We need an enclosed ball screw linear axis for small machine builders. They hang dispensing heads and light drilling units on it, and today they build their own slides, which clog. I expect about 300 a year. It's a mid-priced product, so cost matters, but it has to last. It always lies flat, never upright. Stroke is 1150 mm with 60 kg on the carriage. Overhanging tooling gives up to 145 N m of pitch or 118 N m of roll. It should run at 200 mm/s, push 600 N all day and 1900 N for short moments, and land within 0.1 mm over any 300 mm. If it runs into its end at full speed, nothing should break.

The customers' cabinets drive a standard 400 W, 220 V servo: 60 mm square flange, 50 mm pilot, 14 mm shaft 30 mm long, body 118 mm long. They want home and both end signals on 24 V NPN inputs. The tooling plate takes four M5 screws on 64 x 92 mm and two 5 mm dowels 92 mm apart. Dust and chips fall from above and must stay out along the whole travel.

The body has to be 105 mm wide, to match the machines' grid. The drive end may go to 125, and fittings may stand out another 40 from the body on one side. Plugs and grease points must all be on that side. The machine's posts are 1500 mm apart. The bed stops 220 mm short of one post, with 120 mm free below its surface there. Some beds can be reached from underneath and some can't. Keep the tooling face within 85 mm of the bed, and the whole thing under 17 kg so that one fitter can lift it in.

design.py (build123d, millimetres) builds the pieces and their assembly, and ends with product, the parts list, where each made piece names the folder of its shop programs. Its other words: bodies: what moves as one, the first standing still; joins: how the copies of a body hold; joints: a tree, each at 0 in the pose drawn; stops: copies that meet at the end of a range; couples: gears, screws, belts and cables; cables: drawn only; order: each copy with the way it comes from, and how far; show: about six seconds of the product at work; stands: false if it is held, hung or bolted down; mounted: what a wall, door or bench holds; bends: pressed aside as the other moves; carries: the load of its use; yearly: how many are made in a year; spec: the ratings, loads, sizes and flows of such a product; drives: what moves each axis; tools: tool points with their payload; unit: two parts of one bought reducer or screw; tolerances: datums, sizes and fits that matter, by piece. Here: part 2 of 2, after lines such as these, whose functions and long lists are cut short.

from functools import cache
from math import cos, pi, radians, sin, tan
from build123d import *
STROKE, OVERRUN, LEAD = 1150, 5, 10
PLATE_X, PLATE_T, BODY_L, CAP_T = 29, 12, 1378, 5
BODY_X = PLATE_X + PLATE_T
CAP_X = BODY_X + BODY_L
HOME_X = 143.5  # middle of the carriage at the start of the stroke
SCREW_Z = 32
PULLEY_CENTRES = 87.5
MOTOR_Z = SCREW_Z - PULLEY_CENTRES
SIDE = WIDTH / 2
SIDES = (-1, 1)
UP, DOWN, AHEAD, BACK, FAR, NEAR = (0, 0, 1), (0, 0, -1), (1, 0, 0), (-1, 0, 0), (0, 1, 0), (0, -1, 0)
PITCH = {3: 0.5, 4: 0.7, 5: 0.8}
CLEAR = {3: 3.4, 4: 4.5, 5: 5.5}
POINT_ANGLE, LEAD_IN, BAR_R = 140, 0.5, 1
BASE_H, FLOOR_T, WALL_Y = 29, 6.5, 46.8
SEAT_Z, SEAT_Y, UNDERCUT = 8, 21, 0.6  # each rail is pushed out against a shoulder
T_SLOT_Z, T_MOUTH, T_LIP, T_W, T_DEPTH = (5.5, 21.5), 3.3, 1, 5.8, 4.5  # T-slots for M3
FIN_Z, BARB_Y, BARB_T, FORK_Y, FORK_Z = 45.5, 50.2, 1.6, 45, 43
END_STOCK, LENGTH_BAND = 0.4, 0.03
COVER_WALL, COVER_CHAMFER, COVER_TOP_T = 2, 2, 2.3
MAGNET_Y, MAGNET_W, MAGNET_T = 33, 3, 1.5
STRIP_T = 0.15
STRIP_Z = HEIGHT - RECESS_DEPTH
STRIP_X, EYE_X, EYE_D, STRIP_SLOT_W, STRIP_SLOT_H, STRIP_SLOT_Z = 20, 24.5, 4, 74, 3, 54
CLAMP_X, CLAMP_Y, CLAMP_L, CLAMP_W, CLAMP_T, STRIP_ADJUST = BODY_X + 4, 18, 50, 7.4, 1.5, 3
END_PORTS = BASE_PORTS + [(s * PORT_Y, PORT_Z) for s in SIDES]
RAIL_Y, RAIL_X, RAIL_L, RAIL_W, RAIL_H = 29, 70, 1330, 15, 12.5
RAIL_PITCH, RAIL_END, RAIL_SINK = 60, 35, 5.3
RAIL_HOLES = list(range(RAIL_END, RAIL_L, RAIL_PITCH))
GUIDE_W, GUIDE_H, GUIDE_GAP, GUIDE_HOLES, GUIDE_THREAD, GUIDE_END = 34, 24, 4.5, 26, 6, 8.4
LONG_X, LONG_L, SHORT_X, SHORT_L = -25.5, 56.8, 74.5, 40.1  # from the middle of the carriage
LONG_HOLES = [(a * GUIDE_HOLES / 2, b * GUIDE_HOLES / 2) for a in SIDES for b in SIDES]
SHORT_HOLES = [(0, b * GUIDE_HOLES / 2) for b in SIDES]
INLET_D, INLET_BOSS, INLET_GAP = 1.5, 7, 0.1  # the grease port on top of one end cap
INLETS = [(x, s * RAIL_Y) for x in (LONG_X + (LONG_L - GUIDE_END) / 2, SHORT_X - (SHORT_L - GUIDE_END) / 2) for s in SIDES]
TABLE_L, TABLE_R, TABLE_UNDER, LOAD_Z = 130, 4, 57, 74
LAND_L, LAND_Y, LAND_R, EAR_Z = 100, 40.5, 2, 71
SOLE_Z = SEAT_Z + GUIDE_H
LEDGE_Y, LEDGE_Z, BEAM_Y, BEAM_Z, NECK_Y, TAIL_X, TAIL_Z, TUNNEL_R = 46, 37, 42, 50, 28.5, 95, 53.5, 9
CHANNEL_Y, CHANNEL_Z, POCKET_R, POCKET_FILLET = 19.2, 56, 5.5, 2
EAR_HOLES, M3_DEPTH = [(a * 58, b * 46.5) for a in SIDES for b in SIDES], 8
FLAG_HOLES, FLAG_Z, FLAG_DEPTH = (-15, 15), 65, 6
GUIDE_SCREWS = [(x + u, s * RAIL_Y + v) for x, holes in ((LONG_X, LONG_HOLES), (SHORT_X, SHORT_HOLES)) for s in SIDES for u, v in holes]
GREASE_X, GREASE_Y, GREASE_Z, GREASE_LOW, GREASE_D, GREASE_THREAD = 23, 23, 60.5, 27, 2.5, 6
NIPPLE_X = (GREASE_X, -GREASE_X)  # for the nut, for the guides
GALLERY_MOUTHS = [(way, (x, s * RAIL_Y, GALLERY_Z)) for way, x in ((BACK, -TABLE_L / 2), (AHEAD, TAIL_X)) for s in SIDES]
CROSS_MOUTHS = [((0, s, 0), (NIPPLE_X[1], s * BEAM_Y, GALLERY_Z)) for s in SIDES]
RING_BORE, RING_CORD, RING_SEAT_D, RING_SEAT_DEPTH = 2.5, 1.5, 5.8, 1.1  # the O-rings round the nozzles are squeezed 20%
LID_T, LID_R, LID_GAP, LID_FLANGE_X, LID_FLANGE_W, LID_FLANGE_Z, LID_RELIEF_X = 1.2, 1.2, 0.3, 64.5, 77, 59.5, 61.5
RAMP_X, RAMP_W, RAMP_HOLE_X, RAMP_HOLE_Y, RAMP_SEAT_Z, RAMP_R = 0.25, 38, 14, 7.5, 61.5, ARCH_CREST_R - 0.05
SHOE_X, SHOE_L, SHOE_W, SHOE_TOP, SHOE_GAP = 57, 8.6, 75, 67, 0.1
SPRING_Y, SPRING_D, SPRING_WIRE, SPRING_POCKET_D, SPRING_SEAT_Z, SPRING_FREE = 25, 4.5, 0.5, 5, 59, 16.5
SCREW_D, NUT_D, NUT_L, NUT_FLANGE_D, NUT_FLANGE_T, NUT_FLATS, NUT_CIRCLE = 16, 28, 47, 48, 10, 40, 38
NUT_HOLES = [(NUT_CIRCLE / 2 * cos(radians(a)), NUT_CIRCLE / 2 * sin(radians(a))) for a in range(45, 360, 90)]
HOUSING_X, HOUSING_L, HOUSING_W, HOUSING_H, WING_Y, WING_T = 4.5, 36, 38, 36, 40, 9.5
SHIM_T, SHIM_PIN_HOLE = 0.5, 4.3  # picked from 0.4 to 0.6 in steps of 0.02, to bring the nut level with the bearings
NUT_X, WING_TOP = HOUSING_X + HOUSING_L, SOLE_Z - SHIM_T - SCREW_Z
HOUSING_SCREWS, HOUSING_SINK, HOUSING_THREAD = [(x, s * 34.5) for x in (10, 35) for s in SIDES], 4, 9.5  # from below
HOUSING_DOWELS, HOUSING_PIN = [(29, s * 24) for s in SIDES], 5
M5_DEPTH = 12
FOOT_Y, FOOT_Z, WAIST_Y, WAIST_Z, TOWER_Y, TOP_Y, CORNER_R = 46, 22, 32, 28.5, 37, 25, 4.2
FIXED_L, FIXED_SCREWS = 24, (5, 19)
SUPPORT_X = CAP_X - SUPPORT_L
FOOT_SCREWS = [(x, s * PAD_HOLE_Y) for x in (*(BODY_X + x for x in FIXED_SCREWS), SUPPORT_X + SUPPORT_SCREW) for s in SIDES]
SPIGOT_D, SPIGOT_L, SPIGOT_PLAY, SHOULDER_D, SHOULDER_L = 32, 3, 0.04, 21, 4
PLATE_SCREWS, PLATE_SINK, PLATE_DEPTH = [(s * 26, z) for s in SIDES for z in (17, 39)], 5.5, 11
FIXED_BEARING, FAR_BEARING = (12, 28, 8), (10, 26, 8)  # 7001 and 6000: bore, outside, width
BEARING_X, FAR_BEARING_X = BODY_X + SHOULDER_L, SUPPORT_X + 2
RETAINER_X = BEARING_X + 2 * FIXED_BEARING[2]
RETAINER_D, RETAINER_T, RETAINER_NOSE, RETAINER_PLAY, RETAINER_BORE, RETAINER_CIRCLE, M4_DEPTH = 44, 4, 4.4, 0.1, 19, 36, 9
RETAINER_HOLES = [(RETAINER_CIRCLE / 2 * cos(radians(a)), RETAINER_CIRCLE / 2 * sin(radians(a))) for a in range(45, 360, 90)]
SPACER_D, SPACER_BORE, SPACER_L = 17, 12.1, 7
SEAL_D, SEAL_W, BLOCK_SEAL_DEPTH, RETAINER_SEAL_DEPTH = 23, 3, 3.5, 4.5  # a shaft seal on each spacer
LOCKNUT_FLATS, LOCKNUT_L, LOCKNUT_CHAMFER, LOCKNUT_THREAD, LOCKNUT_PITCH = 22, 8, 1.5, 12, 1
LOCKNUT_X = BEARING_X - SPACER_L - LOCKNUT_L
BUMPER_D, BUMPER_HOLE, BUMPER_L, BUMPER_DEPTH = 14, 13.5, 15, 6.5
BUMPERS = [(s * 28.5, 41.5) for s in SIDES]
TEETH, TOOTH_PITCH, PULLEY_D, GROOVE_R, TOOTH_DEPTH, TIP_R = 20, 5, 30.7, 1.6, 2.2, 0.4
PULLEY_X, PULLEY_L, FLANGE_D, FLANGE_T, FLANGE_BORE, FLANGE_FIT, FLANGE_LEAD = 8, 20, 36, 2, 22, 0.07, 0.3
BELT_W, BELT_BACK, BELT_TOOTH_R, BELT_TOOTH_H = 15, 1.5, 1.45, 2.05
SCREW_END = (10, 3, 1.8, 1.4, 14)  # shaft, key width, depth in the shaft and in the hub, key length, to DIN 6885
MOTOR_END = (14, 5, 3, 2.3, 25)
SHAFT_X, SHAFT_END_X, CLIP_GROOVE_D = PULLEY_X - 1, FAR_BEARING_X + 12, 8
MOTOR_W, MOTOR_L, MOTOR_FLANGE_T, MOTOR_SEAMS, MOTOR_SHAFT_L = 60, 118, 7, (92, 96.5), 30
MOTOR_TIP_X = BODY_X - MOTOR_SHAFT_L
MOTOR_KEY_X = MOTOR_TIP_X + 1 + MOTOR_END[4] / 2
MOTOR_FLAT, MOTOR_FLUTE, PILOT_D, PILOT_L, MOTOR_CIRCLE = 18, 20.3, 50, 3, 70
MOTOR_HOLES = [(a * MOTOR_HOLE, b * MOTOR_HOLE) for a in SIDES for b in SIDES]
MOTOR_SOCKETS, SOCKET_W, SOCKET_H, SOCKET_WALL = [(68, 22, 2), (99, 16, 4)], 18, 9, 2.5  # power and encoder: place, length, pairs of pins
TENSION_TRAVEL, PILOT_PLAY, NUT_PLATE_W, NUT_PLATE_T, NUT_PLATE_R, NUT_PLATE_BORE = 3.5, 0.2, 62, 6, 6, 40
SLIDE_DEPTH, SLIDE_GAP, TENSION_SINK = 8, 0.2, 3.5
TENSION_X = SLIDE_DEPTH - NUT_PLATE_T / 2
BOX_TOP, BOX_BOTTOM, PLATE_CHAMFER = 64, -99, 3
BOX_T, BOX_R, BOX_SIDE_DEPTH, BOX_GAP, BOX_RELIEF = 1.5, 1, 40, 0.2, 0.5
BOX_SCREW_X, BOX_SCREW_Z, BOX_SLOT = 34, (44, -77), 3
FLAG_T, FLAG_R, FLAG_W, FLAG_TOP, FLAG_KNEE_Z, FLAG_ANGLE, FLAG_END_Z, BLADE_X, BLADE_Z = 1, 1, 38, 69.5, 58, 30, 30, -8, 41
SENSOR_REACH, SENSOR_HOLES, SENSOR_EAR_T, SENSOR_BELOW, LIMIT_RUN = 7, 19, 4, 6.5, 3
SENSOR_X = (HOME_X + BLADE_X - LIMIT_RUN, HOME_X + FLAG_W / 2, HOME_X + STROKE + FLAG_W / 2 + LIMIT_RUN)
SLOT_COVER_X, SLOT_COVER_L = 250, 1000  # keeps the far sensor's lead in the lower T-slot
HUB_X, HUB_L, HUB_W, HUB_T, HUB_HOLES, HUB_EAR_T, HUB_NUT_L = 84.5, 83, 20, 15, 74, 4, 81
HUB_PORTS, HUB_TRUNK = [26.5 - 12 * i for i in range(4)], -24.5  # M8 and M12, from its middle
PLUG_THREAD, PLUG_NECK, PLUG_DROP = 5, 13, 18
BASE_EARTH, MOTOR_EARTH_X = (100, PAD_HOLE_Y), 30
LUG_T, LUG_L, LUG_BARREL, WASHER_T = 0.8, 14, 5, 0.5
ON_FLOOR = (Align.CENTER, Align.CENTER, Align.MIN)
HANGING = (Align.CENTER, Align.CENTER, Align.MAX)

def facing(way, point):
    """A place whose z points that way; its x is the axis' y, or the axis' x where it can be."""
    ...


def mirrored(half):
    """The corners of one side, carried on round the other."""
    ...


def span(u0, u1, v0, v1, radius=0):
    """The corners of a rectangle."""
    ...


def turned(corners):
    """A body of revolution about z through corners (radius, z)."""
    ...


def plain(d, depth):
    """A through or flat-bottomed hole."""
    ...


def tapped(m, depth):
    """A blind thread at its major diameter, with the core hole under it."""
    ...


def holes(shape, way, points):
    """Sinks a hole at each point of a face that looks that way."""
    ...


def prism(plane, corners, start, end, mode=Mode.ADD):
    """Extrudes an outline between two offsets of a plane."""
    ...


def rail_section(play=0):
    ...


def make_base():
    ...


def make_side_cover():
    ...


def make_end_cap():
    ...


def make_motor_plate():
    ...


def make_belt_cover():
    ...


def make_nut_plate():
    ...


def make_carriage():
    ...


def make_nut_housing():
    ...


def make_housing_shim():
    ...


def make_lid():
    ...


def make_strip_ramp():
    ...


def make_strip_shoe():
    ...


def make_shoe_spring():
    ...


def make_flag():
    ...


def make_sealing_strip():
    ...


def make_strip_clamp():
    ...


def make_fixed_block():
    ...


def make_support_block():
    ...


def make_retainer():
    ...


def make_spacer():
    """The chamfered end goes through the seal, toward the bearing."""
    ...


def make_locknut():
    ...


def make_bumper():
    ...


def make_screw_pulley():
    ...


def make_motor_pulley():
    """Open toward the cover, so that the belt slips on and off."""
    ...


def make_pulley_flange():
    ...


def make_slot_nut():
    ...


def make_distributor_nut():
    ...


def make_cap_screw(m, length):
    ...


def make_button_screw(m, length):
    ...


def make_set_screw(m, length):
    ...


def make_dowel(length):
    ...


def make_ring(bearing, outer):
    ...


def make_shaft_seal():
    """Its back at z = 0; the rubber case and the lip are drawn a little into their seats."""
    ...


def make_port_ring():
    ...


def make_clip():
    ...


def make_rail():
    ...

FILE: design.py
def make_guide_block(length, spots):
    y, inlet = GUIDE_W / 2, (length - GUIDE_END) / 2
    with BuildPart() as part:
        prism(Plane.YZ, span(-y, y, GUIDE_GAP, GUIDE_H, 0.5), GUIDE_END - length / 2, length / 2 - GUIDE_END)
        prism(Plane.YZ, span(0.3 - y, y - 0.3, GUIDE_GAP + 0.3, GUIDE_H - 0.5, 1.5), -length / 2, length / 2)
        with Locations((inlet, 0, GUIDE_H - INLET_GAP)):
            Cylinder(INLET_BOSS / 2, 1, align=HANGING)
        prism(Plane.YZ, rail_section(0.03), -length, length, Mode.SUBTRACT)
        holes(plain(INLET_D, GUIDE_H - RAIL_H), UP, [(inlet, 0, GUIDE_H)])
        holes(plain(4, GUIDE_THREAD), UP, [(*p, GUIDE_H) for p in spots])
    return part.part


def key_seat(shaft_end, z):
    """Sinks the seat of a key into a shaft along z, on its +x side."""
    d, width, depth, _, length = shaft_end
    with BuildSketch() as sketch:
        with Locations((0, z)):
            SlotOverall(length, width, rotation=90)
    extrude(Plane.YZ.offset(d / 2 - depth) * sketch.sketch, width, dir=AHEAD, mode=Mode.SUBTRACT)


def make_key(shaft_end):
    with BuildPart() as part:
        with BuildSketch(Plane.YZ):
            SlotOverall(shaft_end[4], shaft_end[1], rotation=90)
        extrude(amount=shaft_end[1])
    return part.part


def make_ball_screw():
    """Along z, at the axis' x."""
    # The ball track is left plain
    stub, journal, far, r, c = SCREW_END[0] / 2 - 0.005, FIXED_BEARING[0] / 2, FAR_BEARING[0] / 2, SCREW_D / 2, LEAD_IN
    neck, start, groove = PULLEY_X + PULLEY_L, RETAINER_X + SPACER_L, FAR_BEARING_X + FAR_BEARING[2]
    with BuildPart() as part:
        add(turned([(0, SHAFT_X), (stub - c, SHAFT_X), (stub, SHAFT_X + c), (stub, neck), (journal - c, neck), (journal, neck + c), (journal, start),
                    (r, start), (r, FAR_BEARING_X - 1), (r - 1, FAR_BEARING_X), (far, FAR_BEARING_X), (far, groove), (CLIP_GROOVE_D / 2, groove),
                    (CLIP_GROOVE_D / 2, groove + 1.05), (far, groove + 1.05), (far, SHAFT_END_X - c), (far - c, SHAFT_END_X), (0, SHAFT_END_X)]))
        key_seat(SCREW_END, PULLEY_X + PULLEY_L / 2)
    return part.part


def make_ball_nut():
    with BuildPart() as part:
        r, nose = NUT_D / 2 - 0.01, NUT_FLANGE_T - NUT_L
        add(turned([(SCREW_D / 2 + 0.03, nose), (r - LEAD_IN, nose), (r, nose + LEAD_IN), (r, 0), (NUT_FLANGE_D / 2, 0),
                    (NUT_FLANGE_D / 2, NUT_FLANGE_T), (SCREW_D / 2 + 0.03, NUT_FLANGE_T)]))
        Box(2 * NUT_FLANGE_D, NUT_FLATS, 2 * NUT_L, mode=Mode.INTERSECT)
        holes(plain(CLEAR[5], NUT_FLANGE_T), UP, [(*p, NUT_FLANGE_T) for p in NUT_HOLES + [(s * NUT_CIRCLE / 2, 0) for s in SIDES]])
        holes(plain(GREASE_D, NUT_D / 2), AHEAD, [(NUT_D / 2, GREASE_LOW - SCREW_Z, GREASE_X - NUT_X)])
    return part.part


def motor_section(inset=0):
    a, f, g = MOTOR_W / 2 - inset, MOTOR_FLAT - inset / 2, MOTOR_FLUTE - inset
    corner = [(a, f), (a - (g - f), g), (g, g, 3.5), (g, a - (g - f)), (f, a)]
    return mirrored([(c[0], -c[1], *c[2:]) for c in reversed(corner)] + corner)


def make_servo_motor():
    """Along x from the flange's face, the shaft toward -x, the sockets and the earth screw toward +y."""
    a = MOTOR_W / 2
    with BuildPart() as part:
        prism(Plane.YZ, span(-a, a, -a, a, 4), 0, MOTOR_FLANGE_T)
        prism(Plane.YZ, motor_section(0.6), 0, MOTOR_L)
        for start, end in zip((MOTOR_FLANGE_T, *MOTOR_SEAMS), (*MOTOR_SEAMS, MOTOR_L)):
            prism(Plane.YZ, motor_section(), start + 0.6, end)
        with Locations(facing(BACK, (0, 0, 0))):
            Cylinder(PILOT_D / 2, PILOT_L, align=ON_FLOOR)
        for x, length, pairs in MOTOR_SOCKETS:  # one cut corner keys each socket
            x0, x1, z = x + SOCKET_WALL, x + length - SOCKET_WALL, SOCKET_W / 2 - SOCKET_WALL
            prism(Plane.XZ, span(x, x + length, -SOCKET_W / 2, SOCKET_W / 2, 2), -a - SOCKET_H, 1 - a)
            prism(Plane.XZ, [(x0, -z), (x1, -z), (x1, z - 2), (x1 - 2, z), (x0, z)], -a - SOCKET_H, -a - 1, Mode.SUBTRACT)
            with Locations(facing(FAR, (x + length / 2, a, 0))):
                with GridLocations((x1 - x0) / (pairs + 1), z, pairs, 2):
                    Cylinder(1.6 / pairs, SOCKET_H - 2, align=ON_FLOOR)
        holes(tapped(4, M4_DEPTH), FAR, [(MOTOR_EARTH_X, a, 0)])
        for s in SIDES:  # the encoder cap's screws
            x, y, z = MOTOR_SEAMS[1], s * (a - 2.4), s * (MOTOR_FLAT - 2.6)
            prism(Plane.YZ, span(y - 3, y + 3, z - 3, z + 3), x, x + 4.5, Mode.SUBTRACT)
            with Locations(facing(AHEAD, (x, y, z))):
                Cylinder(2.25, 3, align=ON_FLOOR)
        holes(plain(CLEAR[5], MOTOR_FLANGE_T), BACK, [(0, *p) for p in MOTOR_HOLES])
        holes(plain(MOTOR_END[0] + 0.1, MOTOR_SEAMS[0] + PILOT_L), BACK, [(-PILOT_L, 0, 0)])
    return part.part


def make_motor_shaft():
    """Along z, at the axis' x."""
    r, tip = MOTOR_END[0] / 2 - 0.005, MOTOR_TIP_X
    with BuildPart() as part:
        add(turned([(0, tip), (r - LEAD_IN, tip), (r, tip + LEAD_IN), (r, BODY_X + MOTOR_SEAMS[0] - 0.1), (0, BODY_X + MOTOR_SEAMS[0] - 0.1)]))
        key_seat(MOTOR_END, MOTOR_KEY_X)
        holes(tapped(5, M5_DEPTH), DOWN, [(0, 0, tip)])
    return part.part


def make_timing_belt():
    """About the screw's axis, the motor toward -y."""
    # Teeth stand on the straight runs only
    r = PULLEY_D / 2
    with BuildPart() as part:
        with BuildSketch():
            with Locations((0, -PULLEY_CENTRES / 2)):
                SlotCenterToCenter(PULLEY_CENTRES, 2 * (r + BELT_BACK), rotation=90)
                SlotCenterToCenter(PULLEY_CENTRES, 2 * r, rotation=90, mode=Mode.SUBTRACT)
            with Locations(*[(s * (r - BELT_TOOTH_H + BELT_TOOTH_R), -y) for s in SIDES for y in range(2 * TOOTH_PITCH, int(PULLEY_CENTRES) - 8, TOOTH_PITCH)]):
                Circle(BELT_TOOTH_R)
        extrude(amount=BELT_W / 2, both=True)
    return part.part


def make_magnet_strip():
    with BuildPart() as part:
        Box(BODY_L, MAGNET_W, MAGNET_T, align=HANGING)
    return part.part


def make_sensor():
    """T-shaped slot sensor: the mounting face at y = 0, its holes at z = 0, a slot 5 wide and 9 deep."""
    with BuildPart() as part:
        prism(Plane.XZ, span(-13, 13, -3.2, 3.2, 1), -SENSOR_EAR_T, 0)
        prism(Plane.YZ, [(0, -SENSOR_BELOW), (13.7, -SENSOR_BELOW), (13.7, 15.7), (SENSOR_REACH + 2.5, 15.7), (SENSOR_REACH + 2.5, 6.7),
                         (SENSOR_REACH - 2.5, 6.7), (SENSOR_REACH - 2.5, 15.7), (0, 15.7)], -3.2, 3.2)
        holes(plain(3.2, SENSOR_EAR_T), FAR, [(s * SENSOR_HOLES / 2, SENSOR_EAR_T, 0) for s in SIDES])
    return part.part


def make_slot_cover():
    """The face of the profile at y = 0."""
    stem = T_MOUTH / 2 - 0.05
    half = [(0.6, 2.5), (0, 2.5), (0, stem), (-T_LIP, stem), (-T_LIP, stem + 0.5), (-T_LIP - 0.6, stem - 0.3)]
    with BuildPart() as part:
        prism(Plane.YZ, half + [(y, -z) for y, z in reversed(half)], 0, SLOT_COVER_L)
    return part.part


def make_distributor():
    """Potted passive distributor: its back at z = 0, four M8 sockets of which the last is blanked, and the M12 trunk's pins."""
    x, y = HUB_L / 2, HUB_W / 2
    with BuildPart() as part:
        prism(Plane.XY, span(-x, x, -y, y, 3), 0, HUB_T)
        for s in SIDES:
            prism(Plane.XY, span(s * (HUB_HOLES / 2 - 4), s * x, -y, y), HUB_EAR_T, HUB_T, Mode.SUBTRACT)
        holes(plain(CLEAR[3], HUB_EAR_T), UP, [(s * HUB_HOLES / 2, 0, HUB_EAR_T) for s in SIDES])
        holes(plain(8, PLUG_THREAD + 2), UP, [(u, 0, HUB_T) for u in HUB_PORTS[:3]])
        with Locations((HUB_PORTS[3], 0, HUB_T)):
            Cylinder(4.75, 3, align=ON_FLOOR)
        with Locations((HUB_TRUNK, 0, HUB_T)):
            Cylinder(6, 11, align=ON_FLOOR)
        holes(plain(8.6, 9), UP, [(HUB_TRUNK, 0, HUB_T + 11)])
        with Locations((HUB_TRUNK, 0, HUB_T + 2)):
            with PolarLocations(2.6, 8):
                Cylinder(0.4, 7, align=ON_FLOOR)
            with Locations(Rot(0, 0, 22.5) * Pos(4.1, 0)):
                Box(1.2, 1.4, 9, align=ON_FLOOR)
    return part.part


def make_sensor_plug():
    """Angled M8 plug: its coupling screw bears on z = 0, and its lead leaves toward +y."""
    with BuildPart() as part:
        add(turned([(0, -PLUG_THREAD), (3.5, -PLUG_THREAD), (4, 0.5 - PLUG_THREAD), (4, 0), (4.75, 0), (4.75, 7), (4.3, 7), (4.3, PLUG_NECK + 4), (3.3, PLUG_NECK + 5), (0, PLUG_NECK + 5)]))
        with Locations(facing(FAR, (0, 0, PLUG_NECK))):
            Cone(3.8, 2.4, PLUG_DROP, align=ON_FLOOR)
    return part.part


def make_earth_lug():
    y = LUG_BARREL / 2
    with BuildPart() as part:
        with BuildSketch():
            Circle(4)
            Rectangle(LUG_BARREL, LUG_L, align=(Align.CENTER, Align.MIN))
            Circle(2.15, mode=Mode.SUBTRACT)
        extrude(amount=LUG_T)
        prism(Plane.XY, span(-y, y, LUG_L / 2, LUG_L), 0, LUG_BARREL)
    return part.part


def make_toothed_washer():
    """DIN 6797 A for M4, pressed flat."""
    with BuildPart() as part:
        with BuildSketch():
            Circle(4)
            Circle(2.15, mode=Mode.SUBTRACT)
            with PolarLocations(4, 8):
                Rectangle(2, 1, mode=Mode.SUBTRACT)
        extrude(amount=WASHER_T)
    return part.part


def make_grease_nipple():
    with BuildPart() as part:
        add(turned([(0.75, -4), (2, -4), (2, 0), (2.5, 0), (2.5, 3), (2, 3), (0.75, 1.5)]))
        with BuildSketch():
            RegularPolygon(2.5, 6, major_radius=False)
            Circle(2.2, mode=Mode.SUBTRACT)
        extrude(amount=3)
    return part.part


# Places

AXIS = Pos(0, 0, -BOX_BOTTOM)
TABLE = AXIS * Pos(HOME_X, 0, 0)
SPINDLE = AXIS * facing(AHEAD, (0, 0, SCREW_Z))  # z along the screw, at the axis' x
ROTOR = AXIS * facing(AHEAD, (0, 0, MOTOR_Z))
HALF_TURNS = (Rot(0, 0, 0), Rot(0, 0, 180))
PULLEY = Pos(0, 0, PULLEY_X)
SET_SCREW_Z = PULLEY_X + PULLEY_L / 2


def key_top(shaft_end):
    return shaft_end[0] / 2 - shaft_end[2] + shaft_end[1]


def at(x, y, z):
    """A point of the axis in the product's frame."""
    return [x, y, z - BOX_BOTTOM]


if __name__ == "__main__":
    side_cover, magnet, rail, bumper, spacer = make_side_cover(), make_magnet_strip(), make_rail(), make_bumper(), make_spacer()
    long_block, short_block = make_guide_block(LONG_L, LONG_HOLES), make_guide_block(SHORT_L, SHORT_HOLES)
    inner_ring, outer_ring = make_ring(FIXED_BEARING, False), make_ring(FIXED_BEARING, True)
    ramp, shoe, spring, shim = make_strip_ramp(), make_strip_shoe(), make_shoe_spring(), make_housing_shim()
    sensor, slot_nut, plug, lug, washer = make_sensor(), make_slot_nut(), make_sensor_plug(), make_earth_lug(), make_toothed_washer()
    seal, port_ring, nipple = make_shaft_seal(), make_port_ring(), make_grease_nipple()
    middle = AXIS * Pos(BODY_X + BODY_L / 2, 0, 0)
    bearings = [SPINDLE * Pos(0, 0, BEARING_X + i * FIXED_BEARING[2]) for i in range(2)]
    profile_ends = [AXIS * facing(BACK, (PLATE_X, *p)) for p in END_PORTS]
    hub = AXIS * facing(FAR, (HUB_X, SIDE, T_SLOT_Z[0]))
    earths = [AXIS * facing(DOWN, (*BASE_EARTH, 0)) * Rot(0, 0, 90), AXIS * facing(FAR, (BODY_X + MOTOR_EARTH_X, MOTOR_W / 2, MOTOR_Z)) * HALF_TURNS[1]]
    assembly = Compound(children=[
        AXIS * Pos(BODY_X, 0, 0) * make_base(),  # Base-1
        *[middle * turn * side_cover for turn in HALF_TURNS],  # Side cover
        *[middle * turn * Pos(0, MAGNET_Y, STRIP_Z) * magnet for turn in HALF_TURNS],  # Magnet strip
        AXIS * Pos(CAP_X, 0, 0) * make_end_cap(),  # End cap-1
        *[AXIS * facing(AHEAD, (CAP_X + CAP_T, *p)) * make_button_screw(4, 12) for p in END_PORTS],  # End cap screw
        AXIS * Pos(PLATE_X, 0, 0) * make_motor_plate(),  # Motor plate-1
        *[AXIS * facing(BACK, (PLATE_X + PLATE_SINK, *p)) * make_cap_screw(5, 16) for p in PLATE_SCREWS],  # Plate screw
        *[place * Pos(0, 0, WASHER_T) * make_cap_screw(4, 20) for place in profile_ends],  # Profile screw
        *[place * washer for place in profile_ends + earths],  # Toothed washer
        AXIS * make_belt_cover(),  # Belt cover-1
        *[AXIS * facing((0, s, 0), (BOX_SCREW_X, s * (SIDE + BOX_T), z)) * make_button_screw(3, 8) for s in SIDES for z in BOX_SCREW_Z],  # Cover screw
        *[AXIS * Pos(RAIL_X, s * RAIL_Y, SEAT_Z) * rail for s in SIDES],  # Rail
        *[AXIS * Pos(RAIL_X + x, s * RAIL_Y, SEAT_Z + RAIL_H - RAIL_SINK) * make_cap_screw(4, 14) for s in SIDES for x in RAIL_HOLES],  # Rail screw
        *[TABLE * Pos(LONG_X, s * RAIL_Y, SEAT_Z) * long_block for s in SIDES],  # Long guide block
        *[TABLE * Pos(SHORT_X, s * RAIL_Y, SEAT_Z) * HALF_TURNS[1] * short_block for s in SIDES],  # Short guide block
        AXIS * Pos(BODY_X, 0, 0) * make_fixed_block(),  # Fixed block-1
        AXIS * Pos(SUPPORT_X, 0, 0) * make_support_block(),  # Support block-1
        *[AXIS * Pos(*p, FOOT_Z) * make_cap_screw(5, 20) for p in FOOT_SCREWS],  # Foot screw
        *[AXIS * facing(way, (x, *p)) * bumper for way, x in ((AHEAD, BODY_X + FIXED_L - BUMPER_DEPTH), (BACK, SUPPORT_X + BUMPER_DEPTH)) for p in BUMPERS],  # Bumper
        SPINDLE * make_ball_screw(),  # Ball screw-1
        *[place * inner_ring for place in bearings],  # Fixed bearing inner ring
        *[place * outer_ring for place in bearings],  # Fixed bearing outer ring
        *[SPINDLE * facing(way, (0, 0, x)) * spacer for way, x in ((UP, BEARING_X - SPACER_L), (DOWN, RETAINER_X + SPACER_L))],  # Spacer
        *[SPINDLE * facing(way, (0, 0, x)) * seal for way, x in ((UP, BODY_X - SPIGOT_L + BLOCK_SEAL_DEPTH - SEAL_W), (DOWN, RETAINER_X + RETAINER_SEAL_DEPTH))],  # Shaft seal
        SPINDLE * Pos(0, 0, LOCKNUT_X) * make_locknut(),  # Locknut-1
        SPINDLE * facing(FAR, (0, LOCKNUT_THREAD / 2 + 5, LOCKNUT_X + LOCKNUT_L / 2)) * make_set_screw(3, 5),  # Locknut set screw-1
        SPINDLE * Pos(0, 0, RETAINER_X) * make_retainer(),  # Retainer-1
        *[SPINDLE * Pos(*p, RETAINER_X + RETAINER_NOSE + RETAINER_T) * make_button_screw(4, 12) for p in RETAINER_HOLES],  # Retainer screw
        SPINDLE * Pos(0, 0, FAR_BEARING_X) * make_ring(FAR_BEARING, False),  # Far bearing inner ring-1
        SPINDLE * Pos(0, 0, FAR_BEARING_X) * make_ring(FAR_BEARING, True),  # Far bearing outer ring-1
        SPINDLE * Pos(0, 0, FAR_BEARING_X + FAR_BEARING[2]) * make_clip(),  # Clip-1
        SPINDLE * Pos(0, 0, HOME_X + NUT_X) * make_ball_nut(),  # Ball nut-1
        *[SPINDLE * Pos(*p, HOME_X + NUT_X + NUT_FLANGE_T) * make_button_screw(5, 20) for p in NUT_HOLES],  # Flange screw
        TABLE * Pos(0, 0, SCREW_Z) * make_nut_housing(),  # Nut housing-1
        *[TABLE * Pos(*p, SOLE_Z - SHIM_T - HOUSING_PIN) * make_dowel(2 * HOUSING_PIN) for p in HOUSING_DOWELS],  # Housing dowel
        *[TABLE * facing(way, (0, 0, z)) * shim for way, z in ((DOWN, SOLE_Z), (UP, SOLE_Z - SHIM_T))],  # Housing shim
        TABLE * facing(FAR, (GREASE_X, WING_Y, GREASE_LOW)) * make_set_screw(3, 4),  # Grease plug-1
        TABLE * make_carriage(),  # Carriage-1
        TABLE * facing(DOWN, (NIPPLE_X[1], GREASE_Y, SOLE_Z + 0.5)) * make_set_screw(3, 4),  # Grease plug-2
        *[TABLE * facing(way, mouth) * make_set_screw(5, 5) for way, mouth in GALLERY_MOUTHS + CROSS_MOUTHS],  # Gallery plug
        *[TABLE * Pos(*p, SOLE_Z + (RING_SEAT_DEPTH - INLET_GAP) / 2) * port_ring for p in INLETS],  # Port ring
        *[TABLE * Pos(*p, LEDGE_Z) * make_cap_screw(4, 10) for p in GUIDE_SCREWS],  # Guide screw
        *[TABLE * facing(DOWN, (*p, SCREW_Z + WING_TOP - WING_T + HOUSING_SINK)) * make_cap_screw(4, 14) for p in HOUSING_SCREWS],  # Housing screw
        *[TABLE * facing(FAR, (x, SIDE, GREASE_Z)) * nipple for x in NIPPLE_X],  # Grease nipple
        *[TABLE * turn * Pos(0, 0, CHANNEL_Z) * ramp for turn in HALF_TURNS],  # Strip ramp
        *[TABLE * turn * Pos(RAMP_HOLE_X, s * RAMP_HOLE_Y, RAMP_SEAT_Z) * make_button_screw(3, 10) for turn in HALF_TURNS for s in SIDES],  # Ramp screw
        *[TABLE * turn * shoe for turn in HALF_TURNS],  # Strip shoe
        *[TABLE * turn * Pos(SHOE_X, s * SPRING_Y, SPRING_SEAT_Z) * spring for turn in HALF_TURNS for s in SIDES],  # Shoe spring
        TABLE * Pos(0, 0, EAR_Z) * make_lid(),  # Lid-1
        *[TABLE * Pos(*p, EAR_Z + LID_T) * make_button_screw(3, 8) for p in EAR_HOLES],  # Lid screw
        TABLE * Pos(0, SIDE, 0) * make_flag(),  # Flag-1
        *[TABLE * facing(FAR, (x, SIDE + FLAG_T, FLAG_Z)) * make_button_screw(3, 6) for x in FLAG_HOLES],  # Flag screw
        AXIS * make_sealing_strip(),  # Sealing strip-1
        AXIS * Pos(CLAMP_X, 0, STRIP_Z + STRIP_T) * Rot(0, 0, 90) * make_strip_clamp(),  # Strip clamp-1
        *[AXIS * Pos(CLAMP_X, s * CLAMP_Y, STRIP_Z + STRIP_T + CLAMP_T) * make_button_screw(3, 8) for s in SIDES],  # Clamp screw
        AXIS * Pos(BODY_X, 0, MOTOR_Z) * make_servo_motor(),  # Servo motor-1
        ROTOR * make_motor_shaft(),  # Motor shaft-1
        *[AXIS * facing(AHEAD, (BODY_X + MOTOR_FLANGE_T, y, MOTOR_Z + z)) * make_cap_screw(5, 20) for y, z in MOTOR_HOLES],  # Motor screw
        ROTOR * Pos(0, 0, PLATE_X + SLIDE_DEPTH - NUT_PLATE_T) * make_nut_plate(),  # Nut plate-1
        AXIS * facing(DOWN, (PLATE_X + TENSION_X, 0, BOX_BOTTOM + TENSION_SINK)) * make_cap_screw(3, 16),  # Tension screw-1
        SPINDLE * PULLEY * make_screw_pulley(),  # Screw pulley-1
        ROTOR * Pos(0, 0, PULLEY_X + PULLEY_L) * Rot(180, 0, 0) * make_motor_pulley(),  # Motor pulley-1
        SPINDLE * PULLEY * Pos(0, 0, PULLEY_L - FLANGE_T) * make_pulley_flange(),  # Pulley flange-1
        SPINDLE * Pos(key_top(SCREW_END) - SCREW_END[1], 0, SET_SCREW_Z) * make_key(SCREW_END),  # Screw key-1
        ROTOR * Pos(key_top(MOTOR_END) - MOTOR_END[1], 0, MOTOR_KEY_X) * make_key(MOTOR_END),  # Motor key-1

        *[shaft * facing(AHEAD, (key_top(end) + 4, 0, SET_SCREW_Z)) * make_set_screw(3, 4) for shaft, end in ((SPINDLE, SCREW_END), (ROTOR, MOTOR_END))],  # Key set screw
        *[shaft * facing(FAR, (0, end[0] / 2 + 5, SET_SCREW_Z)) * make_set_screw(3, 5) for shaft, end in ((SPINDLE, SCREW_END), (ROTOR * HALF_TURNS[1], MOTOR_END))],  # Shaft set screw
        SPINDLE * Pos(0, 0, SET_SCREW_Z) * make_timing_belt(),  # Timing belt-1
        *[AXIS * Pos(x, SIDE, T_SLOT_Z[1]) * sensor for x in SENSOR_X],  # Sensor
        *[AXIS * facing(FAR, (x + s * SENSOR_HOLES / 2, SIDE + SENSOR_EAR_T, T_SLOT_Z[1])) * make_cap_screw(3, 8) for x in SENSOR_X for s in SIDES],  # Sensor screw
        *[AXIS * facing(NEAR, (x, SIDE - T_LIP, T_SLOT_Z[1])) * slot_nut for x in SENSOR_X],  # Slot nut
        AXIS * Pos(SLOT_COVER_X, SIDE, T_SLOT_Z[0]) * make_slot_cover(),  # Slot cover-1
        hub * make_distributor(),  # Distributor-1
        AXIS * facing(NEAR, (HUB_X, SIDE - T_LIP, T_SLOT_Z[0])) * make_distributor_nut(),  # Distributor nut-1
        *[hub * Pos(s * HUB_HOLES / 2, 0, HUB_EAR_T) * make_cap_screw(3, 8) for s in SIDES],  # Distributor screw
        *[hub * Pos(x, 0, HUB_T) * plug for x in HUB_PORTS[:3]],  # Sensor plug
        *[place * Pos(0, 0, WASHER_T) * lug for place in earths],  # Earth lug
        *[place * Pos(0, 0, WASHER_T + LUG_T) * make_cap_screw(4, 8) for place in earths],  # Earth screw
    ])


# The product

def copies(name, first, last=None):
    """The names of copies 1 to first, or first to last."""
    return [f"{name}-{i}" for i in (range(first, last + 1) if last else range(1, first + 1))]


def made(name, material, finish, **more):
    return {name: {"folder": name.lower().replace(" ", "_"), "material": material, "finish": finish, **more}}


def female(d, start, end, pitch=None):
    return {"male": False, "d": d, "pitch": pitch or PITCH[d], "from": list(start), "to": list(end)}


def put(names, way=None, travel=None, **more):
    step = {"put": [names] if isinstance(names, str) else names, **more}
    return step | ({"from": list(way), "travel": travel} if way else {})


def cable(d, finish, *points):
    return {"d": d, "finish": finish, "through": [["frame", at(*p), list(way)] for p, way in points]}


def sensor_cable(i):
    """Down from the sensor and round in a drip loop to its plug; the far one comes back in the lower T-slot."""
    x, y, z, r = SENSOR_X[i], SIDE + SENSOR_REACH, T_SLOT_Z[1] - SENSOR_BELOW, 9.5
    slot_y, slot_z = SIDE - T_DEPTH + 1.5, T_SLOT_Z[0]
    points = [((x, y, z), DOWN)]
    if i == 2:
        out = SENSOR_X[1] + 8
        points += [((x - r, y, slot_z), BACK), ((x - r - 40, slot_y, slot_z), BACK), ((out + r + 40, slot_y, slot_z), BACK),
                   ((out + r, y, slot_z), BACK), ((out, y, slot_z - r), DOWN)]
        x = out
    plug = Vector(HUB_X + HUB_PORTS[i], SIDE + HUB_T + PLUG_NECK, slot_z - PLUG_DROP)
    way, low = (plug - Vector(x, y, plug.Z)).normalized(), plug.Z - r - 1 - 5 * i
    across = (round(way.X, 3), round(way.Y, 3), 0)
    points += [((x, y, low + r), DOWN), ((x + r * way.X, y + r * way.Y, low), across),
               ((plug.X - r * way.X, plug.Y - r * way.Y, low), across), (tuple(plug), UP)]
    return cable(2.6, "grey plastic", *points)


def earth_wire():
    """From the base's lug to the motor's, in a bow that gives with the belt's tensioning."""
    (x, y), off = BASE_EARTH, WASHER_T + LUG_BARREL / 2
    return cable(4, "green-yellow plastic", ((x - LUG_L, y, -off), BACK), ((BODY_X + MOTOR_EARTH_X - 4, y - 3, -20), DOWN),
                 ((BODY_X + MOTOR_EARTH_X, MOTOR_W / 2 + off, MOTOR_Z + LUG_L), DOWN))


def on_washer(screw, washer, way, *between):
    """A screw is put through its lug and toothed washer first, and they go in together."""
    return [{"group": screw, "steps": [put(screw), *[put(name, [-v for v in way], 25) for name in (*between, washer)]]}, put(f"@{screw}", way, 30)]


EXTRUDED, MACHINED, STAINLESS, STEEL = "aluminium 6063-T6", "aluminium 6061-T6", "stainless steel 304", "free-cutting steel 11SMnPb30"
SPRING_STRIP = "stainless spring steel 301"
PALE, BLUE_GREY, WHITE_PAINT, MOTOR_PAINT = "#f0f0e8 anodised aluminium", "#a9aec8 anodised aluminium", "#f0f0e8 paint", "#a9aec8 paint"
BALL_SCREW = "ball screw 1610 C7 with flanged nut, ends and the nut's grease hole machined to drawing"
MOTOR = "AC servo motor 60 frame 400 W 220 V 2.6 A 1.27 Nm 3000 rpm with 17-bit encoder, power socket 3 + PE and encoder socket"
THRUST_BEARING = "angular contact ball bearing 7001 12 x 28 x 8, preloaded pair"
STANDARD = {
    "ISO4762 M3x8": ["Sensor screw", "Distributor screw"], "ISO4762 M3x16": ["Tension screw"], "ISO4762 M4x8": ["Earth screw"], "ISO4762 M4x10": ["Guide screw"],
    "ISO4762 M4x14": ["Rail screw", "Housing screw"], "ISO4762 M4x20": ["Profile screw"], "ISO4762 M5x16": ["Plate screw"],
    "ISO4762 M5x20": ["Foot screw", "Motor screw"], "ISO7380 M3x6": ["Flag screw"], "ISO7380 M3x8": ["Cover screw", "Lid screw", "Clamp screw"],
    "ISO7380 M3x10": ["Ramp screw"], "ISO7380 M4x12": ["End cap screw", "Retainer screw"], "ISO7380 M5x20": ["Flange screw"],
    "ISO4026 M3x4": ["Key set screw", "Grease plug"], "ISO4026 M3x5": ["Shaft set screw"], "ISO4026 M5x5": ["Gallery plug"], "ORING 2.5x1.5": ["Port ring"],
    "ISO2338 4x10": ["Housing dowel"], "DIN6799 8": ["Clip"], "BEARING 6000": ["Far bearing inner ring", "Far bearing outer ring"],
}
BRIGHT_SCREWS = ("Cover screw", "Lid screw", "Clamp screw", "End cap screw", "Flag screw", "Earth screw", "Profile screw")
HARD_STEEL = {"finish": "steel", "material": "steel"}


def guide_block(kind, grams, spots):
    return {"bought": f"linear guide block size 15, class H, with top grease port, {kind}", **HARD_STEEL, "grams": grams,
            "threads": [female(4, (*p, GUIDE_H), (*p, GUIDE_H - GUIDE_THREAD)) for p in spots]}


product = {
    "name": "Enclosed ball screw linear axis 105, 1150 stroke",
    "yearly": 300,
    "pieces": {
        **made("Base", EXTRUDED, BLUE_GREY), **made("Side cover", EXTRUDED, PALE), **made("End cap", MACHINED, PALE),
        **made("Motor plate", MACHINED, PALE), **made("Belt cover", "steel DC01", WHITE_PAINT), **made("Nut plate", "mild steel S235", "zinc steel"),
        **made("Carriage", MACHINED, PALE), **made("Nut housing", MACHINED, "aluminium"), **made("Housing shim", STAINLESS, "stainless steel"),
        **made("Lid", "aluminium 5052-H32", PALE),
        **made("Strip ramp", "acetal (POM)", "white plastic"), **made("Strip shoe", "acetal (POM)", "white plastic"),
        **made("Shoe spring", STAINLESS, "stainless steel"), **made("Flag", STAINLESS, "stainless steel"),
        **made("Sealing strip", SPRING_STRIP, "#f0f0e8 stainless steel", flexible=True),
        **made("Strip clamp", STAINLESS, "stainless steel"),
        **made("Fixed block", MACHINED, "aluminium"), **made("Support block", MACHINED, "aluminium"),
        **made("Retainer", STEEL, "blackened steel"), **made("Spacer", STEEL, "blackened steel"),
        **made("Locknut", STEEL, "blackened steel"), **made("Bumper", "TPU", "#d9a520 plastic"),
        **made("Screw pulley", MACHINED, "aluminium"), **made("Motor pulley", MACHINED, "aluminium"), **made("Pulley flange", MACHINED, "aluminium"),
        **made("Slot nut", STAINLESS, "stainless steel"), **made("Distributor nut", STAINLESS, "stainless steel"),
        **{name: {"bought": size, **({"finish": "stainless steel"} if name in BRIGHT_SCREWS else {})} for size, names in STANDARD.items() for name in names},
        "Rail": {"bought": f"linear guide rail 15 x 12.5 x {RAIL_L}, class H", **HARD_STEEL, "grams": 1660},
        "Long guide block": guide_block("long, 7.8 kN", 150, LONG_HOLES),
        "Short guide block": guide_block("short, 5.3 kN", 90, SHORT_HOLES),
        "Ball screw": {"bought": BALL_SCREW, **HARD_STEEL, "grams": 1900,
                       "threads": [{"male": True, "d": LOCKNUT_THREAD, "pitch": LOCKNUT_PITCH, "from": [0, 0, BEARING_X - 4], "to": [0, 0, PULLEY_X + PULLEY_L]}]},
        "Ball nut": {"bought": BALL_SCREW, **HARD_STEEL, "grams": 190},
        "Fixed bearing inner ring": {"bought": THRUST_BEARING, **HARD_STEEL, "grams": 7},
        "Fixed bearing outer ring": {"bought": THRUST_BEARING, **HARD_STEEL, "grams": 14},
        "Shaft seal": {"bought": "shaft seal G 17 x 23 x 3, NBR", "finish": "black rubber", "material": "rubber NBR", "grams": 1.3},
        "Servo motor": {"bought": MOTOR, "finish": MOTOR_PAINT, "material": "aluminium", "grams": 1055,
                        "threads": [female(4, (MOTOR_EARTH_X, MOTOR_W / 2, 0), (MOTOR_EARTH_X, MOTOR_W / 2 - M4_DEPTH, 0))]},
        "Motor shaft": {"bought": MOTOR, **HARD_STEEL, "grams": 145},
        "Locknut set screw": {"bought": "brass-tipped set screw M3 x 5", **HARD_STEEL, "grams": 0.2,
                              "threads": [{"male": True, "d": 3, "pitch": PITCH[3], "from": [0, 0, 0], "to": [0, 0, -5]}]},
        "Timing belt": {"bought": "timing belt HTD 275-5M-15", "finish": "black rubber", "material": "rubber", "grams": 16},
        "Screw key": {"bought": f"parallel key DIN 6885 A 3 x 3 x {SCREW_END[4]}", **HARD_STEEL, "grams": 1},
        "Motor key": {"bought": f"parallel key DIN 6885 A 5 x 5 x {MOTOR_END[4]}", **HARD_STEEL, "grams": 4.7},
        "Magnet strip": {"bought": "flexible ferrite magnet strip 3 x 1.5", "finish": "dark grey plastic", "material": "bonded ferrite", "grams": 22},
        "Sensor": {"bought": "slotted optical sensor 24 V 35 mA NPN, T-shaped, with lead", "finish": "black plastic", "material": "PBT", "grams": 18},
        "Slot cover": {"bought": f"soft T-slot cover strip, {SLOT_COVER_L} long", "finish": "black rubber", "material": "TPE", "grams": 9},
        "Distributor": {"bought": "passive sensor distributor 30 V 2 A IP67, four M8 3-pin sockets, one blanked, to an M12 8-pin connector", "finish": "black plastic", "material": "PBT", "grams": 45,
                        "threads": [female(8, (x, 0, HUB_T), (x, 0, HUB_T - PLUG_THREAD - 2), 1) for x in HUB_PORTS[:3]]},
        "Sensor plug": {"bought": "angled M8 3-pin plug 30 V, moulded on the sensor's lead", "finish": "black plastic", "material": "brass", "grams": 6,
                        "threads": [{"male": True, "d": 8, "pitch": 1, "from": [0, 0, 0], "to": [0, 0, -PLUG_THREAD]}]},
        "Earth lug": {"bought": "ring terminal M4 for 4 mm2", "finish": "tin", "material": "copper", "grams": 1.6},
        "Toothed washer": {"bought": "toothed lock washer DIN 6797 A 4.3", "finish": "zinc steel", "material": "spring steel", "grams": 0.1},
        "Grease nipple": {"bought": "flush grease nipple M4", "finish": "brass", "material": "brass", "grams": 1,
                          "threads": [{"male": True, "d": 4, "pitch": PITCH[4], "from": [0, 0, 0], "to": [0, 0, -4]}]},
    },
    "bodies": {
        "frame": ["Base-1"],
        "carriage": ["Carriage-1", "Nut housing-1", "Ball nut-1", "Lid-1", "Flag-1", *copies("Grease nipple", 2), *copies("Grease plug", 2),
                     *copies("Gallery plug", 6), *copies("Port ring", 4), *copies("Housing shim", 2),
                     *copies("Long guide block", 2), *copies("Short guide block", 2), *copies("Guide screw", 12), *copies("Housing screw", 4),
                     *copies("Housing dowel", 2), *copies("Flange screw", 4), *copies("Strip ramp", 2), *copies("Ramp screw", 4),
                     *copies("Strip shoe", 2), *copies("Shoe spring", 4), *copies("Lid screw", 4), *copies("Flag screw", 2)],
        "screw": ["Ball screw-1", *copies("Fixed bearing inner ring", 2), *copies("Spacer", 2), "Locknut-1", "Locknut set screw-1",
                  "Far bearing inner ring-1", "Clip-1", "Screw pulley-1", "Pulley flange-1", "Screw key-1", "Key set screw-1", "Shaft set screw-1"],
        "rotor": ["Motor shaft-1", "Motor pulley-1", "Motor key-1", "Key set screw-2", "Shaft set screw-2"],
    },
    "joins": [
        *[[name, "Nut housing-1", "press"] for name in copies("Housing dowel", 2)],
        *[[name, "Fixed block-1", "press"] for name in copies("Bumper", 2)],
        *[[name, "Support block-1", "press"] for name in copies("Bumper", 3, 4)],
        *[[f"Magnet strip-{i}", f"Side cover-{i}", "glue"] for i in (1, 2)],
        ["Shaft seal-1", "Fixed block-1", "press"], ["Shaft seal-2", "Retainer-1", "press"],
        ["Pulley flange-1", "Screw pulley-1", "press"], ["Slot cover-1", "Base-1", "snap"],
    ],
    "joints": [
        {"name": "travel", "type": "slide", "on": "frame", "moves": "carriage", "at": at(HOME_X, 0, SCREW_Z), "axis": AHEAD, "range": [-OVERRUN, STROKE + OVERRUN]},
        {"name": "screw", "type": "hinge", "on": "frame", "moves": "screw", "at": at(BEARING_X + FIXED_BEARING[2], 0, SCREW_Z), "axis": AHEAD},
        {"name": "motor", "type": "hinge", "on": "frame", "moves": "rotor", "at": at(BODY_X, 0, MOTOR_Z), "axis": AHEAD},
    ],
    "stops": [{"joint": "travel", "at": -OVERRUN, "between": ["Carriage-1", "Bumper-1"]},
              {"joint": "travel", "at": STROKE + OVERRUN, "between": ["Carriage-1", "Bumper-3"]}],
    "couples": [{"follows": "screw", "drive": "travel", "ratio": -360 / LEAD, "between": ["Ball screw-1", "Ball nut-1"], "unit": True},
                {"follows": "motor", "drive": "screw", "between": ["Motor pulley-1", "Screw pulley-1"], "belt": "Timing belt-1"}],
    "bends": [["Sealing strip-1", name] for name in ("Carriage-1", *copies("Strip ramp", 2), *copies("Ramp screw", 4), *copies("Strip shoe", 2))],
    # 1.27 N m on a 10 mm lead at 87% gives 690 N. The drive limits the peak to the screw's allowed buckling load, and the speed to 80% of its critical speed.
    "drives": [{"joint": "travel", "by": ["Servo motor-1", "Motor shaft-1"], "rated": 690, "peak": 1900, "speed": 220, "brake": False}],
    "tools": [{"on": "Carriage-1", "at": at(HOME_X, 0, LOAD_Z), "payload_kg": 60}],
    "carries": [{"on": ["Carriage-1"], "newtons": 600}],
    # The servo drive and the 24 V supply stand in the machine's cabinet. Its three cables plug into keyed sockets on the far side.
    #   220 V three-phase, 2.6 A rated and 7.8 A peak, from the servo drive: 4 x 0.75 mm2 with earth, into the motor's own power socket
    #   5 V, 0.15 A, from the servo drive: three screened pairs, into the motor's own encoder socket
    #   24 V, 0.1 A, from the cabinet: the distributor's M12 (+24 V, 0 V, three NPN outputs); a plugged lead each to the near limit, home and the far limit
    #   Earth: 4 mm2 from the motor's case to the base's bare underside, each lug on a toothed washer under a screw of its own.
    #   The toothed washers under the profile screws bond the motor plate to the base and the side covers.
    #   The limits inhibit their direction; the cabinet's stop button takes the torque off at the drive's safety input.
    #   The drive trips on overload, and the cabinet holds the breaker. There is no brake.
    "cables": [*[sensor_cable(i) for i in range(3)], earth_wire()],
    "order": [
        put("Base-1"),
        put(copies("Rail", 2), UP, 50),
        put(copies("Rail screw", 2 * len(RAIL_HOLES)), UP, 50),
        {"group": "retainer", "steps": [put("Retainer-1"), put("Shaft seal-2", BACK, 10)]},
        {"group": "fixed block", "steps": [put("Fixed block-1"), put("Shaft seal-1", BACK, 10), put(copies("Bumper", 2), AHEAD, 15)]},
        {"group": "carriage", "steps": [
            put("Carriage-1"),
            put("Grease plug-2", DOWN, 10),
            put(copies("Gallery plug", 2), BACK, 10), put(copies("Gallery plug", 3, 4), AHEAD, 10), put("Gallery plug-5", NEAR, 20),
            put(["Gallery plug-6", *copies("Grease nipple", 2)], FAR, 20),
            put(copies("Port ring", 4), DOWN, 10),
            # The near guide blocks are pressed to the shoulder as they are tightened; the far ones are tightened again on their rail.
            put(copies("Long guide block", 2) + copies("Short guide block", 2), DOWN, 30),
            put(copies("Guide screw", 12), UP, 60)]},
        {"group": "moving set", "steps": [
            put(["Ball screw-1", "Ball nut-1"]),
            put("Nut housing-1", BACK, 200),
            put(copies("Flange screw", 4), AHEAD, 30),
            put(copies("Housing dowel", 2), UP, 30),
            put("Grease plug-1", FAR, 10),
            put("Spacer-2", BACK, 80),
            put("@retainer", BACK, 80),
            put(["Fixed bearing inner ring-2", "Fixed bearing outer ring-2"], BACK, 70),
            put(["Fixed bearing inner ring-1", "Fixed bearing outer ring-1"], BACK, 70),
            put("@fixed block", BACK, 80),
            put(copies("Retainer screw", 4), AHEAD, 20),
            put("Spacer-1", BACK, 50),
            put("Locknut-1", BACK, 40),
            put("Locknut set screw-1", UP, 15),
            put(["Far bearing inner ring-1", "Far bearing outer ring-1"], AHEAD, 20),
            put("Clip-1", NEAR, 20),
            put(copies("Housing shim", 2), UP, 30),
            put("@carriage", UP, 60),
            put(copies("Housing screw", 4), DOWN, 30)]},
        put("@moving set", path=[[-200, 0, 0], [0, 0, 60]]),
        {"group": "support block", "steps": [put("Support block-1"), put(copies("Bumper", 3, 4), BACK, 15)]},
        put("@support block", AHEAD, 40),
        put("Slot nut-2", BACK, 160), put(["Slot nut-1", "Distributor nut-1"], BACK, 130), put("Slot nut-3", AHEAD, 130),
        put("Motor plate-1", BACK, 50),
        put(copies("Plate screw", 4), BACK, 40),
        *[step for i in (1, 2) for step in on_washer(f"Profile screw-{i}", f"Toothed washer-{i}", BACK)],
        # The carriage is run to each end, so that the nut centres that block. Only then are its foot screws, and the two profile screws, tightened.
        put(copies("Foot screw", len(FOOT_SCREWS)), UP, 50),
        put(copies("Strip ramp", 2), UP, 30),
        put(copies("Ramp screw", 4), UP, 30),
        *[step for i in (1, 2) for step in (
            {"group": f"cover {i}", "steps": [put(f"Side cover-{i}"), put(f"Magnet strip-{i}", UP, 10)]},
            put(f"@cover {i}", AHEAD, BODY_L + 5))],
        *[step for i in (3, 4) for step in on_washer(f"Profile screw-{i}", f"Toothed washer-{i}", BACK)],
        put("Sealing strip-1", path=[[BODY_X - STRIP_X + 1, 0, 0], [0, 0, 40]]),
        put("End cap-1", AHEAD, 20),
        put(copies("End cap screw", 4), AHEAD, 20),
        put(copies("Strip shoe", 2), UP, 30),
        put(copies("Shoe spring", 4), UP, 30),
        put("Lid-1", UP, 30),
        put(copies("Lid screw", 4), UP, 20),
        put("Strip clamp-1", UP, 20),
        put(copies("Clamp screw", 2), UP, 20),
        put("Nut plate-1", BACK, 30),
        put("Tension screw-1", DOWN, 25),
        {"group": "motor", "steps": [put(["Servo motor-1", "Motor shaft-1"]), put("Motor key-1", FAR, 8)]},
        put("@motor", AHEAD, 40),
        # The motor screws are run in loosely here, and tightened once the tension screw has drawn the belt to 98 N.
        put(copies("Motor screw", 4), AHEAD, 140),
        put("Screw key-1", FAR, 8),
        {"group": "flanged pulley", "steps": [put("Screw pulley-1"), put("Pulley flange-1", AHEAD, 10)]},
        put("@flanged pulley", BACK, 30),
        put("Motor pulley-1", BACK, 30),
        put(copies("Key set screw", 2), FAR, 15),
        put("Shaft set screw-1", UP, 15), put("Shaft set screw-2", DOWN, 15),
        # The endless belt is hung on the screw pulley and slipped over the open end of the raised motor's pulley
        put("Timing belt-1", in_place="wound"),
        put("Belt cover-1", BACK, 50),
        put(copies("Cover screw", 2), NEAR, 15),
        put(copies("Cover screw", 3, 4), FAR, 15),
        *on_washer("Earth screw-1", "Toothed washer-5", DOWN, "Earth lug-1"),
        *on_washer("Earth screw-2", "Toothed washer-6", FAR, "Earth lug-2"),
        put([*copies("Sensor", 3), "Distributor-1"], FAR, 20),
        put(copies("Sensor screw", 6) + copies("Distributor screw", 2), FAR, 25),
        put(copies("Sensor plug", 3), FAR, 20),
        put("Slot cover-1", FAR, 10),
        put("Flag-1", UP, 50),
        put(copies("Flag screw", 2), FAR, 15),
    ],
    "show": [{"move": {"travel": 660}, "seconds": 3}, {"move": {"travel": 0}, "seconds": 3}],
    "tolerances": {
        "Base": {"general": "ISO 2768-mK", "datums": [[BODY_L / 2, 0, 0], [BODY_L / 2, -SIDE, T_SLOT_Z[0] - T_W / 2], [0, 0, FLOOR_T / 2]],
                 "features": [{"at": [BODY_L, 0, FLOOR_T / 2], "place": LENGTH_BAND}]},
        "Side cover": {"general": "ISO 2768-mK", "datums": [[-BODY_L / 2, SIDE - COVER_WALL / 2, FORK_Z]],
                       "features": [{"at": [BODY_L / 2, SIDE - COVER_WALL / 2, FORK_Z], "place": LENGTH_BAND}]},
    },
    "stands": False,
    "mounted": ["Base-1"],
    "spec": {"grams": 14000, "volts": 220, "watts": 400,
             "loads": [{"on": "Carriage-1", "newtons": 1900, "way": AHEAD, "at": at(HOME_X, 0, LOAD_Z)},
                       {"on": "Carriage-1", "newtons": 600, "way": DOWN, "at": at(HOME_X + 242, 0, LOAD_Z)},
                       {"on": "Carriage-1", "newtons": 600, "way": DOWN, "at": at(HOME_X, 197, LOAD_Z)}]},
}
